We sell 3 inch and 4 inch rotary tables, which customers stand upright on small milling machines. Long work then needs support at its free end, so we want a small tailstock with adjustable height and tilt.

1. Its point enters 60 degree centre holes to DIN 332. The work is turned on it by hand, under 10 rpm, and the point must not wear.
2. The tables' axes stand 57 to 77 mm above the machine's table. The point must reach all of that range.
3. With the axis at 67 mm, it must tilt at least 10 degrees each way.
4. The machinist watches an indicator while setting up. One action must free height and tilt, and one must hold both.
5. The point must feed at least 20 mm, press with at least 250 N from finger effort, and then lock.
6. Fully out and locked, the point must hold 300 N across its axis in any direction, together with 500 N along it.
7. It bolts to a table with 14 mm T-slots to DIN 650, using T-bolts from 3/8 inch to M12. Washer, nut and bolt end stand up to 18 mm above their seat. It must also take customers' loose keys, 14 mm wide and up to 20 mm long, each held by one M5 screw.
8. Small tables are short: no more than 180 mm along the slot with the point fully out, and 100 mm across.
9. It is lifted on and off with one hand: 2.5 kg at most.
10. Chips and coolant reach it. Users wipe and oil it by hand.
11. We need 2,000 a year, in batches. The maker is a small tool works with general machine tools. It cannot make metal dies or moulds for this job, and one fitter assembles with hand tools.

## Design

**What the point does to the clamp**

The hard requirement is the load on a point that is fully out, held by something the machinist frees in one action. I put the height and tilt on one bolt, so the block that carries the point both slides and pivots there. The point ends up 97 mm ahead of that bolt and 19 mm above it. The side load then tries to turn the block with 300 N × 97 mm = 29.1 N m. The thrust adds 500 N × 19 mm = 9.5 N m when the side load acts upwards, so the clamp must hold 38.6 N m by friction.

An M10 bolt at 35 N m pulls 35 / (0.2 × 0.010) = 17.5 kN. Clamping the block against one upright gives one friction face. With friction of 0.15 and a mean radius of 8.5 mm under a 22 mm washer, that holds only 22 N m. Reaching 38.6 N m would take 27 kN even under an M12 bolt's 24 mm washer, which means about 65 N m on the nut. That is too much for a small tool reset at every job.

So the block sits between two cheeks and has two friction faces. I allow 2 kN for bending the cheeks inwards. The rest gives 2 × 0.15 × 15.5 kN × 8.5 mm = 39.5 N m. That leaves almost no reserve, but it counts only the washer's footprint, and the pressure spreads wider through the cheek.

**Where the height slot goes**

The slot could be in the block, with the bolt fixed in the cheeks. With the axis at 57 mm the bolt is at 38 mm. A block with 20 mm of slot travel below that, and 10 mm more to its underside, would hang to 8 mm above the table. The hold-down nuts reach 27.5 mm, so this fails.

The slots therefore go in the cheeks, and the bolt travels with the block. They are 11 mm wide and 39 mm long, and their ends stop the bolt after 29 mm. The axis runs from 57 to 86 mm. The block reaches only 10 mm below its bolt, so when level its underside never drops below 28 mm.

A hexagon bolt could turn with its nut and need a second spanner, so this one has a square neck under its head, which the slot keeps from turning. In the slot's round ends the neck's corners would stop the bolt about 4 mm early, with the axis still at 61 mm. The outer 8 mm of that cheek's slot is therefore a recess 48 mm long.

**The body**

Milling the body from solid would start with about 5.5 kg of steel for a tool of little over 2 kg. At 2,000 a year without dies, sand-cast iron suits it, with one core forming the gap and an opening through the foot. The casting needs 1 degree of draft, 3 mm root radii and 2 mm of machining stock on sole, pads and inner cheek faces.

The cheeks are 48 mm long and 12 mm thick, with raised pads so that only small areas need milling for the bolt's head and washer. Buttresses widen them towards the foot. Cast iron does not like being bent far, so the gap is only 0.03 mm wider than the 34 mm block. A play of 0.1 mm would more than triple the bending stress. Each block is ground to suit its gap.

The foot is 108 × 79 mm. Its open end slots are 14 mm wide and pass every T-bolt in the brief. Spot faces at 9.5 mm leave 18.5 mm under the lowest level block, against 18 mm of nut and bolt. A 14 mm groove in the sole takes the keys, with two M5 holes 57 mm apart. The body is painted before the sole and groove are ground and the inner cheek faces are milled, so paint never sits on a locating face.

**Feeding the point without turning it**

A spring-loaded point would need at least 250 N of spring, and fingers would have to pull against all of it to free the work. A screw made in one piece with the point would work, but the point would spin in the work's centre hole as it advanced. I separate them. The knob carries an M8 × 1.25 screw and turns in place, and the centre is tapped at the rear and slides. A dog-point guide screw stands in a keyway and stops the centre from spinning. The keyway's ends limit the travel to 25.4 mm. The thread is left-hand, so clockwise advances the point.

The knob has to push and pull, so it must be held lengthwise. A screw's dog running directly in a groove would rub on a tiny contact under full thrust. Instead a bronze horseshoe collar lies in the knob's groove, and a second dog screw pegs it to the block. The sliding happens on the collar's flat face, 91 mm², at 500 / 91 = 5.5 MPa.

At a finger torque of 0.5 N m, thread and collar friction act like arms of about 0.7 and 0.8 mm when greased. The thrust is 500 / 1.5 = about 330 N. The thread's lead angle is 3.2 degrees against a friction angle near 8, so thrust cannot drive it back.

The centre is 15.855 mm in diameter, in a reamed 5/8 inch bore. Fully out, it stands 53.4 mm from the block with 39.6 mm still inside. Bending there is 300 × 53.4 = 16 N m, or 43 to 50 MPa depending on where the keyway faces. It is turned from 100Cr6, then hardened at the point only, to 56 to 62 HRC, because a hard thread would be brittle where the keyway leaves only 1.9 mm of wall over it.

**Locking the point**

A set screw on the shank would mark it and push it to one side. I slit the block from its underside into the bore and close the slit with an M8 cap screw. The slit alone leaves the jaw tied to the solid block along its rear edge, so a cross cut 17 mm behind the nose frees it. The jaw then hinges on the 8 mm wall over the bore. With the block level, the cut lies just ahead of the cheeks, clear of the clamped faces.

The block is sawn from C45 bar, drilled and reamed through, slit last and ground on its sides. The knob is turned from free-cutting steel and blackened, and the collar is turned from phosphor bronze.

**Bought parts and assembly**

Screws, nuts and the washer are bought, the screws and nuts in ISO sizes. The height bolt is an M10 × 80 to DIN 603, class 8.8: pads, washer and nut add up to 72.4 mm, so a 70 would not reach through. Its 24 mm head spans the slot without a washer. The washer under the nut is hardened because it bridges the other slot.

The fitter lays the collar in the knob's groove and slides both into the block from the rear. He runs the retaining screw down with thread locker and eases it a quarter turn, which leaves 0.2 mm. The centre goes in from the front and is drawn home by the knob. Next come the guide screw, its locknut and the lock screw. The finished head drops between the cheeks and takes the bolt, washer and nut. Hand tools are enough.

**Check against the brief**

1. Point: 60 degrees, met. Wear is to be tested.
2. Height: 57 to 86 mm at nominal size, but 57 isn't shown with tolerances. There the bolt is on its stop, with no reserve. The slots' lower ends must drop by those tolerances, still to be worked out, and only 0.5 mm is free over the hold-down nuts.
3. Tilt at 67 mm: met. The nose drops about 14 degrees before it meets the tallest hold-down nuts. The knob end drops about 17 degrees before the guide screw's nut meets a cheek.
4. One action: met. A single nut frees and holds both, with one spanner. The bolt's square neck is nearly 15 mm across its corners, so it can't turn in the 11 mm slot.
5. Feed: met, 25.4 mm. Thrust of about 330 N is calculated. The thrust and the lock, an M8 screw at 5 N m, are to be tested.
6. Load: missed with oiled faces, and to be tested. On paper the clamp holds 39.5 N m against 38.6, with faces wiped dry and the nut at 35 N m, which is no real reserve. Oiled, at a friction of 0.10, it holds only 2 × 0.10 × 15.5 kN × 8.5 mm = 26.4 N m. Wider washers alone won't cure that, because the block ends 10 mm below the bolt. Its sides must also be relieved, to bear only 15 mm or more from the bolt's centre. At the same 35 N m they then hold 2 × 0.10 × 15.5 kN × 15 mm = 46.5 N m oiled. Still to be worked out are the cheeks' bending, a wide washer that fits the bolt's square neck, and the front bearing faces, which would lie over the jaw's slit and could close it on the centre. The model that follows has neither change, and it can't be released without them. Sideways, the cheeks take the load directly: 29.1 N m over their 48 mm is a couple of about 600 N, against 15.5 kN of clamping.
7. Table fit: met for T-bolts and keys. A 20 mm key ends 38.5 mm from the middle, and an M12 bolt standing 45 mm out starts at 39 mm.
8. Size: met, 158 mm long with the point out and 88.5 mm across.
9. Mass: met at 2.18 kg, though that is heavy for its size. The iron body is about half of it and the steel block about a third.
10. Chips and coolant: to be tested. Paint and blackening cover what they can. The sole, inner cheek faces, block and centre are bare and rely on oil. There are no seals, and about 20 mm of keyway is exposed with the point out.
11. Tooling: met, with a foundry pattern and core but no dies. Volume: not shown. The machining and fitting times for 2,000 a year must be worked out, including grinding each block to its gap.

There are three more weak spots. At the lowest setting the hold-down nuts leave almost no tilt, and they need an open spanner. A slack nut costs a lot: I estimate that 15 N m would not hold even the 300 N side load. The work could then lose its support under the cutter, so 35 N m stands in raised cast letters on the cheek beside the nut, for the machinist to set with a torque spanner. The lock screw bends the jaw at the root of the cross cut, and I estimate that more than 9 N m could leave it permanently bent. Nothing in the model guards against that: before release, 5 N m must be marked beside this screw too, or the root made thicker. Both estimates are still to be tested.

design.py (build123d, millimetres) builds the pieces and their assembly, and ends with product, the parts list, where each made piece names the folder of its shop programs. Its other words: bodies: what moves as one, the first standing still; joins: how the copies of a body hold; joints: a tree, each at 0 in the pose drawn; after: joints that move first; holds_by: the pair that keeps a setting, or hand, or load; stops: copies that meet at the end of a range; couples: gears, screws, belts and cables; order: each copy with the way it comes from, and how far; show: about six seconds of the product at work; stands: false if it is held, hung or bolted down; mounted: what a wall, door or bench holds; comes_out: pulls right out; yearly: how many are made in a year; spec: the ratings, loads, sizes and flows of such a product.

FILE: design.py
from math import radians, tan

from build123d import *


# Body: X along the centre, Y along the height bolt, Z up from the sole
FOOT_L, FOOT_W, FOOT_T, FOOT_R = 108, 79, 11.5, 3
CHEEK_L, CHEEKS_W, BODY_H = 48, 58, 82
FLARE_L, FLARE_TOP, FLARE_R = 78, 28, 20  # buttresses under the cheeks
ROOT_R, EDGE_R = 3, 1.5
DRAFT = 1  # each way from the middle plane
CAST_STOCK, PRINT_L = 2, 20
PAD_W, PAD_L, PAD_R, PAD_ROOT_R, PAD_DRAFT = 22, 48, 8, 2, 15
PADS_W = 62
CAVITY_L, CAVITY_W, CAVITY_R = 39.5, 35, 3
BRIDGE_H, RELIEF_Z, RELIEF_L = 16, 22, 64  # floor between the cheeks, and the cutter's run-out over it
KEY_W, KEY_DEPTH = 14, 3  # groove for the table keys of a DIN 650 T-slot 14, ground H7 after painting
KEY_SCREW, KEY_SPACING = 5, 57
KEY_THREAD_L, KEY_HOLE_L = 7.5, 9
MOUNT_SPACING = 85  # centres of the open slots' round ends
# T-bolts of 3/8 in to M12 stand 90 apart on plain washers, or 95 apart on washers of 30; nut and bolt end are 18 high at most
SEAT_D, SEAT_Z, SEAT_SPACING = 32, 9.5, 96  # their spot faces
SLOT_W = 11
RECESS_L, RECESS_DEPTH = 48, 8  # the slot's outer part at the bolt's head, where the square neck must clear the round ends
MARK_X, MARK_L, MARK_H = 21, 24, 1  # "35 N m" beside the height nut, in raised letters
MARK = [(0, [(0, 0), (4, 0), (4, 7), (0, 7), (0, 6), (3, 6), (3, 4), (0, 4), (0, 3), (3, 3), (3, 1), (0, 1)]),
        (5, [(0, 0), (4, 0), (4, 4), (1, 4), (1, 6), (4, 6), (4, 7), (0, 7), (0, 3), (3, 3), (3, 1), (0, 1)]),
        (12, [(0, 0), (1, 0), (1, 5), (3, 0), (4, 0), (4, 7), (3, 7), (3, 2), (1, 7), (0, 7)]),
        (19, [(0, 0), (1, 0), (1, 4), (2, 4), (2, 0), (3, 0), (3, 4), (4, 4), (4, 0), (5, 0), (5, 5), (0, 5)])]
CENTRE_HIGH, CENTRE_LOW = 86, 57

# Block: its origin is on the height bolt
BLOCK_L, BLOCK_W, BLOCK_H, BLOCK_EDGE = 80, 34, 45, 0.5
NOSE_X, AXIS_Z = -43.5, 19
BELOW_BOLT = 10
SIDE_PLAY = 0.03  # the block is ground to suit the gap between the cheeks
BORE = 5 / 8 * IN  # reamed H7
BORE_PLAY, JOURNAL_PLAY = 0.02, 0.04  # of the ground centre, which the jaws must close on, and of the turned knob
SCREWS_X = NOSE_X + 7
BOLT, BOLT_L, LOCK, GUIDE = 10, 80, 8, 6
BOLT_HOLE, LOCK_HOLE, LOCK_L = 10.2, 9, 30
GUIDE_L, GUIDE_DOG = 16, 4
RETAINER, RETAINER_INSET = 5, 4.5
RETAINER_L, RETAINER_DOG = 10, 3.5  # it pegs the thrust collar, and is set with thread locker
DOG_SIDE_PLAY, DOG_END_PLAY = 0.1, 0.2
SLIT_W, SAW_D, SAW_AT = 1.6, 100, (-55, -28)  # the slit ends in the saw's arc
JAW_L, JAW_CUT = 17, 24  # a cross cut frees the far jaw, ahead of the cheeks

# Centre: Z from its rear face to the point
POINT_OUT = 32
POINT_ANGLE = 60  # for DIN 332 centre holes
POINT_LAND = 0.6
CENTRE_L, TRAVEL, TRAVEL_BACK = 93, 25.4, 4
KEYWAY_DEPTH = 2
FEED, FEED_THREAD_L, FEED_HOLE_L = 8, 38, 44  # left-hand, so that a clockwise turn advances the point
CHAMFER = 0.8

# Knob: Z from its shoulder to the crown
KNOB_D, KNOB_L, CROWN_H, NECK_D, NECK_L = 26, 10.5, 4, 18, 9.5
KNURL_TEETH, KNURL_ROWS, KNURL_STEP, KNURL_DEPTH = 40, 8, 1, 0.4
JOURNAL_L, GROOVE_D, SCREW_L, KNOB_PLAY = 14, 9, 37, 0.3
UNDERCUT_D, UNDERCUT_L = 6.3, 3

# Thrust collar: Z from its rear face to the thrust face
COLLAR_L, COLLAR_BORE, COLLAR_DOG_Z, COLLAR_PLAY = 7, 9.5, 3, 0.1

# Fasteners, ISO metric coarse
PITCH = {5: 0.8, 6: 1, 8: 1.25, 10: 1.5}
TAP_DRILL = {5: 4.2, 6: 5, 8: 6.8}
BOLT_HEAD_D, BOLT_HEAD_H, BOLT_THREAD_L = 24, 5, 26
SQUARE_W, SQUARE_L = 10.5, 6  # the height bolt's neck
NUT_AF, NUT_H = 16, 8.4
WASHER_D, WASHER_BORE, WASHER_T = 22, 10.5, 2
LOCK_HEAD_D, LOCK_KEY = 13, 6
GUIDE_NUT_AF, GUIDE_NUT_H = 10, 5.2

GAP = BLOCK_W + SIDE_PLAY
LIFT = CENTRE_HIGH - CENTRE_LOW
BOLT_Z = CENTRE_HIGH - AXIS_Z
SLOT_Z, SLOT_L = BOLT_Z - LIFT / 2, LIFT + BOLT
REAR_X = NOSE_X + BLOCK_L
RETAINER_X = REAR_X - RETAINER_INSET
POINT_X = NOSE_X - POINT_OUT
SHANK_D, JOURNAL_D = BORE - BORE_PLAY, BORE - JOURNAL_PLAY
POINT_L = (SHANK_D - POINT_LAND) / 2 / tan(radians(POINT_ANGLE / 2))
KEYWAY_W, KEYWAY_L = GUIDE_DOG + DOG_SIDE_PLAY, TRAVEL + GUIDE_DOG
KEYWAY_Z = POINT_X + CENTRE_L - SCREWS_X + TRAVEL_BACK - TRAVEL / 2
KEYWAY_FLOOR = SHANK_D / 2 - KEYWAY_DEPTH
KNOB_X, COLLAR_X, COLLAR_HOLE = REAR_X + KNOB_PLAY, RETAINER_X + COLLAR_DOG_Z, RETAINER_DOG + DOG_SIDE_PLAY
GROOVE_W, GROOVE_Z = COLLAR_L + COLLAR_PLAY, COLLAR_X - COLLAR_L / 2 - KNOB_X
RETAINER_TOP = JOURNAL_D / 2 + DOG_END_PLAY + RETAINER_L - RETAINER / 2
UP, DOWN = (Align.CENTER, Align.CENTER, Align.MIN), (Align.CENTER, Align.CENTER, Align.MAX)


def body_outside():
    """The casting's outer form, with machining stock on the sole and the pads."""
    with BuildPart() as upright:
        with BuildSketch(Plane.XZ) as side:
            Polygon((0, 0), (FLARE_L / 2, 0), (CHEEK_L / 2, FLARE_TOP), (CHEEK_L / 2, BODY_H), (0, BODY_H), align=None)
            fillet(side.vertices().group_by(Axis.Y)[1], FLARE_R)
            mirror(about=Plane.YZ)
        extrude(amount=CHEEKS_W / 2)
        draft(upright.faces().filter_by(Axis.Y, reverse=True), Plane.XZ, DRAFT)
        fillet([e for e in upright.faces().sort_by(Axis.Y)[0].edges() if e.center().Z > FOOT_T], EDGE_R)
    with BuildPart() as outside:
        under = CAST_STOCK + FOOT_W / 2 * tan(radians(DRAFT))
        with Locations((0, -FOOT_W / 4, FOOT_T)):
            Box(FOOT_L, FOOT_W / 2, FOOT_T + under, align=DOWN)
        draft(outside.faces().filter_by(Axis.Y, reverse=True), Plane.XZ, DRAFT)
        fillet(outside.edges().filter_by(Axis.Z).group_by(Axis.Y)[0], FOOT_R)
        fillet(outside.faces().sort_by(Axis.Z)[-1].edges().sort_by(Axis.Y)[:-1], EDGE_R)
        add(upright)
        fillet(outside.edges(Select.NEW).sort_by(Axis.Y)[0], ROOT_R)
        with BuildSketch(Plane.XZ.offset(CHEEKS_W / 2)), Locations((0, SLOT_Z)):
            RectangleRounded(PAD_W, PAD_L, PAD_R)
        extrude(amount=(PADS_W - CHEEKS_W) / 2 + CAST_STOCK, taper=PAD_DRAFT)
        fillet(outside.edges(Select.LAST).group_by(Axis.Y)[-1], PAD_ROOT_R)
        mirror(about=Plane.XZ)
        with BuildSketch(Plane((MARK_X, -CHEEKS_W / 2, SLOT_Z - MARK_L / 2), x_dir=(0, 0, 1), z_dir=(0, -1, 0))):
            for start, outline in MARK:
                Polygon(*[(start + x, y) for x, y in outline], align=None)
        extrude(amount=MARK_H)
    return outside.part


def body_cavity():
    """The cavity in the sole; its lower half is the core's print."""
    with BuildPart() as cavity:
        with BuildSketch(Plane.XZ):
            Rectangle(CAVITY_L, 2 * RELIEF_Z)
        extrude(amount=CAVITY_W / 2, taper=DRAFT, both=True)
        fillet(cavity.faces().filter_by(Axis.Y).edges().filter_by(Axis.Z), CAVITY_R)
    return cavity.part


def body_hollow():
    """The core with its prints: the cavity, the relief at the cheeks' roots, and the rough gap between them."""
    cavity = body_cavity()
    with BuildPart() as hollow:
        with BuildSketch(Plane.XZ), Locations((0, RELIEF_Z)):
            Rectangle(RELIEF_L, 2 * (RELIEF_Z - BRIDGE_H))
        extrude(amount=CAVITY_W / 2, taper=DRAFT, both=True)
        fillet(hollow.faces().filter_by(Axis.Y).edges().filter_by(Axis.X), ROOT_R)
        with BuildSketch(Plane.XZ), Locations((0, RELIEF_Z)):
            Rectangle(CHEEK_L + 2 * PRINT_L, BODY_H - RELIEF_Z + PRINT_L, align=(Align.CENTER, Align.MIN))
        extrude(amount=BLOCK_W / 2 - CAST_STOCK, taper=DRAFT, both=True)
        add(cavity)
    return hollow.part


def make_body():
    """Painted; the sole, the key groove's flanks and the cheeks' inner faces are finished afterwards, and are bare."""
    outside, hollow = body_outside(), body_hollow()
    with BuildPart() as body:
        add(outside)
        add(hollow, mode=Mode.SUBTRACT)
        split(bisect_by=Plane.XY)  # sole
        with Locations((0, 0, RELIEF_Z)):  # inner faces of the cheeks
            Box(FOOT_L, GAP, BODY_H, align=UP, mode=Mode.SUBTRACT)
        for side in (1, -1):  # seats of the bolt's head and the washer
            with Locations((0, side * (PADS_W / 2 + CAST_STOCK), SLOT_Z)):
                Box(PAD_W, 2 * CAST_STOCK, PAD_L, mode=Mode.SUBTRACT)
        with BuildSketch(Plane.XZ), Locations((0, SLOT_Z)):  # height slots
            SlotOverall(SLOT_L, SLOT_W, rotation=90)
        extrude(amount=PADS_W, both=True, mode=Mode.SUBTRACT)
        with BuildSketch(Plane.XZ.offset(RECESS_DEPTH - PADS_W / 2)), Locations((0, SLOT_Z)):  # recess for the bolt's neck
            SlotOverall(RECESS_L, SLOT_W, rotation=90)
        extrude(amount=-PADS_W, mode=Mode.SUBTRACT)
        Box(2 * FOOT_L, KEY_W, KEY_DEPTH, align=UP, mode=Mode.SUBTRACT)
        with BuildSketch(), GridLocations(MOUNT_SPACING + FOOT_L, 0, 2, 1):  # T-bolt slots
            SlotCenterToCenter(FOOT_L, KEY_W)
        extrude(amount=BRIDGE_H, mode=Mode.SUBTRACT)
        with BuildSketch(Plane.XY.offset(SEAT_Z)), GridLocations(SEAT_SPACING + FOOT_L, 0, 2, 1):  # their spot faces
            SlotCenterToCenter(FOOT_L, SEAT_D)
        extrude(amount=BRIDGE_H, mode=Mode.SUBTRACT)
        with Locations((0, 0, KEY_DEPTH)), GridLocations(KEY_SPACING, 0, 2, 1):
            Cylinder(KEY_SCREW / 2, KEY_THREAD_L, align=UP, mode=Mode.SUBTRACT)
            Cylinder(TAP_DRILL[KEY_SCREW] / 2, KEY_HOLE_L, align=UP, mode=Mode.SUBTRACT)
    return body.part


def make_block():
    with BuildPart() as block:
        with Locations((NOSE_X + BLOCK_L / 2, 0, -BELOW_BOLT)):
            Box(BLOCK_L, BLOCK_W, BLOCK_H, align=UP)
        chamfer(block.faces().filter_by(Axis.Y).edges(), BLOCK_EDGE)
        with Locations(Plane.YZ), Locations((0, AXIS_Z)):
            Hole(BORE / 2)
        with Locations(Plane.XZ.offset(BLOCK_W / 2)):
            Hole(BOLT_HOLE / 2)
            with Locations((SCREWS_X, 0)):  # clear in the near jaw, tapped in the far one
                CounterBoreHole(LOCK / 2, LOCK_HOLE / 2, BLOCK_W / 2)
            with Locations((SCREWS_X, AXIS_Z)):
                Hole(GUIDE / 2, BLOCK_W / 2)
            with Locations((RETAINER_X, AXIS_Z)):
                Hole(RETAINER / 2, BLOCK_W / 2)
        with BuildSketch(Plane.XZ), Locations(SAW_AT):
            Circle(SAW_D / 2)
        extrude(amount=SLIT_W / 2, both=True, mode=Mode.SUBTRACT)
        with Locations((NOSE_X + JAW_L, BLOCK_W / 2 - JAW_CUT, -BELOW_BOLT)):
            Box(SLIT_W, JAW_CUT, BLOCK_H, align=Align.MIN, mode=Mode.SUBTRACT)
    return block.part


def make_centre():
    with BuildPart() as centre:
        with BuildSketch(Plane.XZ):
            Polygon((0, 0), (SHANK_D / 2, 0), (SHANK_D / 2, CENTRE_L - POINT_L),
                    (POINT_LAND / 2, CENTRE_L), (0, CENTRE_L), align=None)
        revolve(axis=Axis.Z)
        chamfer(centre.edges().sort_by(Axis.Z)[0], CHAMFER)
        Cylinder(FEED / 2, FEED_THREAD_L, align=UP, mode=Mode.SUBTRACT)
        Cylinder(TAP_DRILL[FEED] / 2, FEED_HOLE_L, align=UP, mode=Mode.SUBTRACT)
        with BuildSketch(Plane.XZ.offset(KEYWAY_FLOOR)), Locations((0, KEYWAY_Z)):  # its ends stop the travel
            SlotOverall(KEYWAY_L, KEYWAY_W, rotation=90)
        extrude(amount=SHANK_D, mode=Mode.SUBTRACT)
    return centre.part


def make_knob():
    """Knob, journal and feed screw in one piece; the rim has a diamond knurl."""
    rim, tip = NECK_L + KNOB_L, -JOURNAL_L - SCREW_L
    with BuildPart() as diamond:
        with BuildSketch(Plane.YZ.offset(KNOB_D / 2 - KNURL_DEPTH - 0.1)):
            RegularPolygon(0.95 * KNURL_STEP, 4)
        extrude(amount=KNURL_DEPTH + 0.1, taper=45)
    with BuildPart() as knob:
        for d, start, end, chamfers in [(FEED, tip, -JOURNAL_L - UNDERCUT_L, [tip]),
                                        (UNDERCUT_D, -JOURNAL_L - UNDERCUT_L, -JOURNAL_L, []),
                                        (JOURNAL_D, -JOURNAL_L, 0, [-JOURNAL_L]),
                                        (NECK_D, 0, NECK_L, [0]),
                                        (KNOB_D, NECK_L, rim, [NECK_L, rim])]:
            with Locations((0, 0, start)):
                Cylinder(d / 2, end - start, align=UP)
            for z in chamfers:
                rings = knob.edges().filter_by(GeomType.CIRCLE).filter_by_position(Axis.Z, z - 0.1, z + 0.1)
                chamfer(rings.sort_by(SortBy.RADIUS)[-1], CHAMFER)
        with BuildSketch(Plane.XZ):  # crown
            with BuildLine():
                arc = TangentArc((0, rim + CROWN_H), (KNOB_D / 2 - CHAMFER, rim), tangent=(1, 0))
                Polyline(arc @ 1, (0, rim), arc @ 0)
            make_face()
        revolve(axis=Axis.Z)
        with BuildSketch(Plane.XY.offset(GROOVE_Z)):  # ring groove for the thrust collar
            Circle(NECK_D / 2)
            Circle(GROOVE_D / 2, mode=Mode.SUBTRACT)
        extrude(amount=GROOVE_W / 2, both=True, mode=Mode.SUBTRACT)
        start = NECK_L + (KNOB_L - KNURL_ROWS * KNURL_STEP) / 2
        with BuildSketch(Plane.XY.offset(start)):  # knurl: staggered rows of diamonds on a sunk band
            Circle(KNOB_D)
            Circle(KNOB_D / 2 - KNURL_DEPTH, mode=Mode.SUBTRACT)
        extrude(amount=KNURL_ROWS * KNURL_STEP, mode=Mode.SUBTRACT)
        rows = [Location((0, 0, start + (k + 0.5) * KNURL_STEP), (k + 0.5) * 180 / KNURL_TEETH) for k in range(KNURL_ROWS)]
        with Locations(rows), PolarLocations(0, KNURL_TEETH):
            add(diamond)
    return knob.part


def make_thrust_collar():
    """A greased bronze horseshoe in the knob's groove. It stands still in the bore, and takes the feed's thrust on its flat face."""
    with BuildPart() as collar:
        Cylinder(JOURNAL_D / 2, COLLAR_L, align=UP)
        Hole(COLLAR_BORE / 2)
        Box(JOURNAL_D, COLLAR_BORE, COLLAR_L, align=(Align.MAX, Align.CENTER, Align.MIN), mode=Mode.SUBTRACT)
        with Locations(Plane.YZ), Locations((0, COLLAR_DOG_Z)):
            Hole(COLLAR_HOLE / 2)
    return collar.part


def hexagon(af, height, hole=0):
    """A nut with its corners turned off."""
    with BuildPart() as prism:
        Cylinder(0.6 * af, height, align=UP)
        chamfer(prism.edges().filter_by(GeomType.CIRCLE), 0.11 * af)
        with BuildSketch():
            RegularPolygon(af / 2, 6, major_radius=False)
        extrude(amount=height, mode=Mode.INTERSECT)
        if hole:
            Hole(hole / 2)
    return prism.part


def dog_screw(d, length, dog):
    """ISO 4028 set screw, from its top face down to the dog."""
    with BuildPart() as screw:
        Cylinder(d / 2, length - d / 2, align=DOWN)
        chamfer(screw.edges().filter_by(GeomType.CIRCLE), PITCH[d] / 2)
        Cylinder(dog / 2, length, align=DOWN)
        with BuildSketch():
            RegularPolygon(d / 4, 6, major_radius=False)
        extrude(amount=-0.6 * d, mode=Mode.SUBTRACT)
    return screw.part


def make_height_bolt():
    """DIN 603 bolt; its square neck keeps it from turning in the slot."""
    with BuildPart() as bolt:
        Cylinder(BOLT / 2, BOLT_L, align=DOWN)
        chamfer(bolt.edges().sort_by(Axis.Z)[0], CHAMFER)
        Box(SQUARE_W, SQUARE_W, SQUARE_L, align=DOWN)
        Cylinder(BOLT_HEAD_D / 2, BOLT_HEAD_H, align=UP)
        fillet(bolt.edges().sort_by(Axis.Z)[-1], 0.8 * BOLT_HEAD_H)
    return bolt.part


def make_height_nut():
    return hexagon(NUT_AF, NUT_H, BOLT)


def make_washer():
    with BuildPart() as washer:
        Cylinder(WASHER_D / 2, WASHER_T, align=UP)
        Hole(WASHER_BORE / 2)
    return washer.part


def make_lock_screw():
    with BuildPart() as screw:
        Cylinder(LOCK_HEAD_D / 2, LOCK, align=UP)
        Cylinder(LOCK / 2, LOCK_L, align=DOWN)
        ends = screw.edges().sort_by(Axis.Z)
        chamfer([ends[0], ends[-1]], PITCH[LOCK] / 2)
        with BuildSketch(Plane.XY.offset(LOCK)):
            RegularPolygon(LOCK_KEY / 2, 6, major_radius=False)
        extrude(amount=-0.55 * LOCK, mode=Mode.SUBTRACT)
    return screw.part


def make_guide_screw():
    return dog_screw(GUIDE, GUIDE_L, GUIDE_DOG)


def make_guide_nut():
    return hexagon(GUIDE_NUT_AF, GUIDE_NUT_H, GUIDE)


def make_retaining_screw():
    return dog_screw(RETAINER, RETAINER_L, RETAINER_DOG)


MID = FOOT_W / 2
ON_SIDE = Rot(-90, 0, 0)

if __name__ == "__main__":
    assembly = Compound(children=[
        Location((0, 0, MID)) * ON_SIDE * make_body(),  # Body-1
        Location((0, BOLT_Z, MID)) * ON_SIDE * make_block(),  # Block-1
        Location((POINT_X + CENTRE_L, CENTRE_HIGH, MID)) * ON_SIDE * Rot(0, -90, 0) * make_centre(),  # Centre-1
        Location((KNOB_X, CENTRE_HIGH, MID), (0, 90, 0)) * make_knob(),  # Knob-1
        Location((COLLAR_X, CENTRE_HIGH, MID), (0, -90, 0)) * make_thrust_collar(),  # Thrust collar-1
        Location((RETAINER_X, CENTRE_HIGH, MID + RETAINER_TOP)) * make_retaining_screw(),  # Retaining screw-1
        Location((SCREWS_X, CENTRE_HIGH, MID + KEYWAY_FLOOR + DOG_END_PLAY + GUIDE_L)) * make_guide_screw(),  # Guide screw-1
        Location((SCREWS_X, CENTRE_HIGH, MID + BLOCK_W / 2), (0, 0, 5)) * make_guide_nut(),  # Guide nut-1
        Location((SCREWS_X, BOLT_Z, MID + BLOCK_W / 2), (0, 0, 5)) * make_lock_screw(),  # Lock screw-1
        Location((0, BOLT_Z, MID - PADS_W / 2), (180, 0, 0)) * make_height_bolt(),  # Height bolt-1
        Location((0, BOLT_Z, MID + PADS_W / 2)) * make_washer(),  # Washer-1
        Location((0, BOLT_Z, MID + PADS_W / 2 + WASHER_T), (0, 0, 35)) * make_height_nut(),  # Height nut-1
    ])


def thread(male, d, start, end, **hand):
    return [{"male": male, "d": d, "pitch": PITCH[d], "from": [0, 0, start], "to": [0, 0, end], **hand}]


def cross_thread(d, x, z, side):
    return {"male": False, "d": d, "pitch": PITCH[d], "from": [x, side * BLOCK_W / 2, z], "to": [x, 0, z]}


BLACK = "blackened steel"
FEED_RATIO = PITCH[FEED] / 360
FEED_RANGE = [-TRAVEL_BACK, TRAVEL - TRAVEL_BACK]
TILT_RANGE = [-68, 34]  # at full height: from the knob on the buttress to the lock screw on the cheek
PIVOT, POINT = [0, BOLT_Z, MID], [POINT_X, CENTRE_HIGH, MID]

product = {
    "name": "Single-bolt rotary table tailstock",
    "yearly": 2000,
    "pieces": {
        "Body": {"folder": "body", "material": "cast iron", "finish": "black paint"},  # sole and inner cheeks are bare iron
        "Block": {"folder": "block", "material": "steel C45", "finish": "steel",
                  "threads": [cross_thread(LOCK, SCREWS_X, 0, 1), cross_thread(GUIDE, SCREWS_X, AXIS_Z, -1),
                              cross_thread(RETAINER, RETAINER_X, AXIS_Z, -1)]},
        "Centre": {"folder": "centre", "material": "bearing steel 100Cr6", "finish": "steel",
                   "threads": thread(False, FEED, 0, FEED_THREAD_L, left=True)},
        "Knob": {"folder": "knob", "material": "free-cutting steel 11SMnPb30", "finish": BLACK,
                 "threads": thread(True, FEED, -JOURNAL_L - UNDERCUT_L, -JOURNAL_L - SCREW_L, left=True)},
        "Thrust collar": {"folder": "thrust_collar", "material": "phosphor bronze", "finish": "bronze"},
        "Retaining screw": {"bought": f"dog point set screw ISO 4028 M{RETAINER}x{RETAINER_L}", "material": "alloy steel 42CrMo4",
                            "finish": BLACK, "threads": thread(True, RETAINER, 0, RETAINER / 2 - RETAINER_L)},
        "Guide screw": {"bought": f"dog point set screw ISO 4028 M{GUIDE}x{GUIDE_L}", "material": "alloy steel 42CrMo4",
                        "finish": BLACK, "threads": thread(True, GUIDE, 0, GUIDE / 2 - GUIDE_L)},
        "Guide nut": {"bought": f"ISO4032 M{GUIDE}", "finish": BLACK},
        "Lock screw": {"bought": f"ISO4762 M{LOCK}x{LOCK_L}", "finish": BLACK},
        "Height bolt": {"bought": f"square neck bolt DIN 603 M{BOLT}x{BOLT_L}, class 8.8", "material": "steel C45",
                        "finish": BLACK, "threads": thread(True, BOLT, BOLT_THREAD_L - BOLT_L, -BOLT_L)},
        "Washer": {"bought": f"hardened washer {WASHER_BORE} x {WASHER_D} x {WASHER_T}, 45 HRC", "material": "steel C45", "finish": BLACK},
        "Height nut": {"bought": f"ISO4032 M{BOLT}", "finish": BLACK},
    },
    "bodies": {
        "body": ["Body-1"],
        "bolt": ["Height bolt-1", "Washer-1"],
        "nut": ["Height nut-1"],
        "block": ["Block-1", "Thrust collar-1", "Retaining screw-1", "Guide screw-1", "Guide nut-1"],
        "lock screw": ["Lock screw-1"],
        "knob": ["Knob-1"],
        "centre": ["Centre-1"],
    },
    "joins": [["Retaining screw-1", "Block-1", "glue"]],  # thread locker
    "joints": [  # cheeks and jaws are drawn unbent; tightening bends them through their play
        {"name": "height", "type": "slide", "on": "body", "moves": "bolt", "at": PIVOT, "axis": [0, 1, 0],
         "range": [-LIFT, 0], "after": {"nut": 60}, "holds_by": ["Body-1", "Block-1"]},
        {"name": "nut", "type": "screw", "on": "bolt", "moves": "nut", "at": PIVOT, "axis": [0, 0, 1],
         "pitch": PITCH[BOLT], "range": [0, 360 * (BOLT_L - PADS_W) / PITCH[BOLT]], "comes_out": True},
        {"name": "tilt", "type": "hinge", "on": "bolt", "moves": "block", "at": PIVOT, "axis": [0, 0, 1],
         "range": TILT_RANGE, "after": {"nut": 60}, "holds_by": ["Body-1", "Block-1"]},
        {"name": "lock", "type": "screw", "on": "block", "moves": "lock screw", "at": [SCREWS_X, BOLT_Z, MID], "axis": [0, 0, 1],
         "pitch": PITCH[LOCK], "range": [0, 360 * (LOCK_L - BLOCK_W / 2) / PITCH[LOCK]], "comes_out": True},
        {"name": "knob", "type": "hinge", "on": "block", "moves": "knob", "at": [REAR_X, CENTRE_HIGH, MID], "axis": [-1, 0, 0],
         "range": [end / FEED_RATIO for end in FEED_RANGE], "after": {"lock": 90}},
        {"name": "feed", "type": "slide", "on": "block", "moves": "centre", "at": [NOSE_X, CENTRE_HIGH, MID], "axis": [-1, 0, 0],
         "range": FEED_RANGE, "after": {"lock": 90}, "holds_by": ["Block-1", "Centre-1"]},
    ],
    "couples": [{"follows": "feed", "drive": "knob", "ratio": FEED_RATIO, "left": True, "between": ["Centre-1", "Knob-1"]}],
    "stops": [*({"joint": "height", "at": end, "between": ["Height bolt-1", "Body-1"]} for end in (-LIFT, 0)),
              {"joint": "tilt", "at": TILT_RANGE[0], "between": ["Knob-1", "Body-1"]},
              {"joint": "tilt", "at": TILT_RANGE[1], "between": ["Lock screw-1", "Body-1"]},
              *({"joint": "feed", "at": end, "between": ["Centre-1", "Guide screw-1"]} for end in FEED_RANGE)],
    "order": [
        {"put": ["Body-1"]},
        {"group": "head", "steps": [
            {"put": ["Block-1"]},
            {"group": "feed screw", "steps": [
                {"put": ["Knob-1"]},
                {"put": ["Thrust collar-1"], "from": [0, 0, 1], "travel": 20}]},
            {"put": ["@feed screw"], "from": [1, 0, 0], "travel": 55},
            {"put": ["Retaining screw-1"], "from": [0, 0, 1], "travel": 15},
            {"put": ["Centre-1"], "from": [-1, 0, 0], "travel": 65},  # slid in, then drawn home by turning the knob
            {"put": ["Guide screw-1"], "from": [0, 0, 1], "travel": 15},
            {"put": ["Guide nut-1"], "from": [0, 0, 1], "travel": 10},
            {"put": ["Lock screw-1"], "from": [0, 0, 1], "travel": 35}]},
        {"put": ["@head"], "from": [0, 1, 0], "travel": 30},
        {"put": ["Height bolt-1"], "from": [0, 0, -1], "travel": 85},
        {"put": ["Washer-1"], "from": [0, 0, 1], "travel": 20},
        {"put": ["Height nut-1"], "from": [0, 0, 1], "travel": 20},
    ],
    "show": [
        {"move": {"nut": 120}, "seconds": 0.5},
        {"move": {"tilt": -10}, "seconds": 0.6},
        {"move": {"tilt": 0}, "seconds": 0.6},
        {"move": {"height": -LIFT}, "seconds": 1.2},
        {"move": {"nut": 0, "lock": 120}, "seconds": 0.5},
        {"move": {"knob": 15 * 360}, "seconds": 2.5, "steady": True},
        {"move": {"lock": 0}, "seconds": 0.5},
    ],
    "stands": False,  # in use its sole is bolted to the machine's table
    "mounted": ["Body-1"],
    "spec": {
        "size": [136, 102, 88.5],
        "grams": 2180,
        "mates": [["Centre-1", f"{POINT_ANGLE} degree centre"], ["Body-1", f"key groove {KEY_W}"], ["Body-1", f"M{KEY_SCREW}"]],
        "work": [{"drive": "knob", "by": "hand", "out": "feed", "travel": TRAVEL, "newtons": 250}],
        "loads": [{"on": "Centre-1", "newtons": 300, "way": [0, -1, 0], "at": POINT},
                  {"on": "Centre-1", "newtons": 500, "way": [1, 0, 0], "at": POINT}],
    },
}
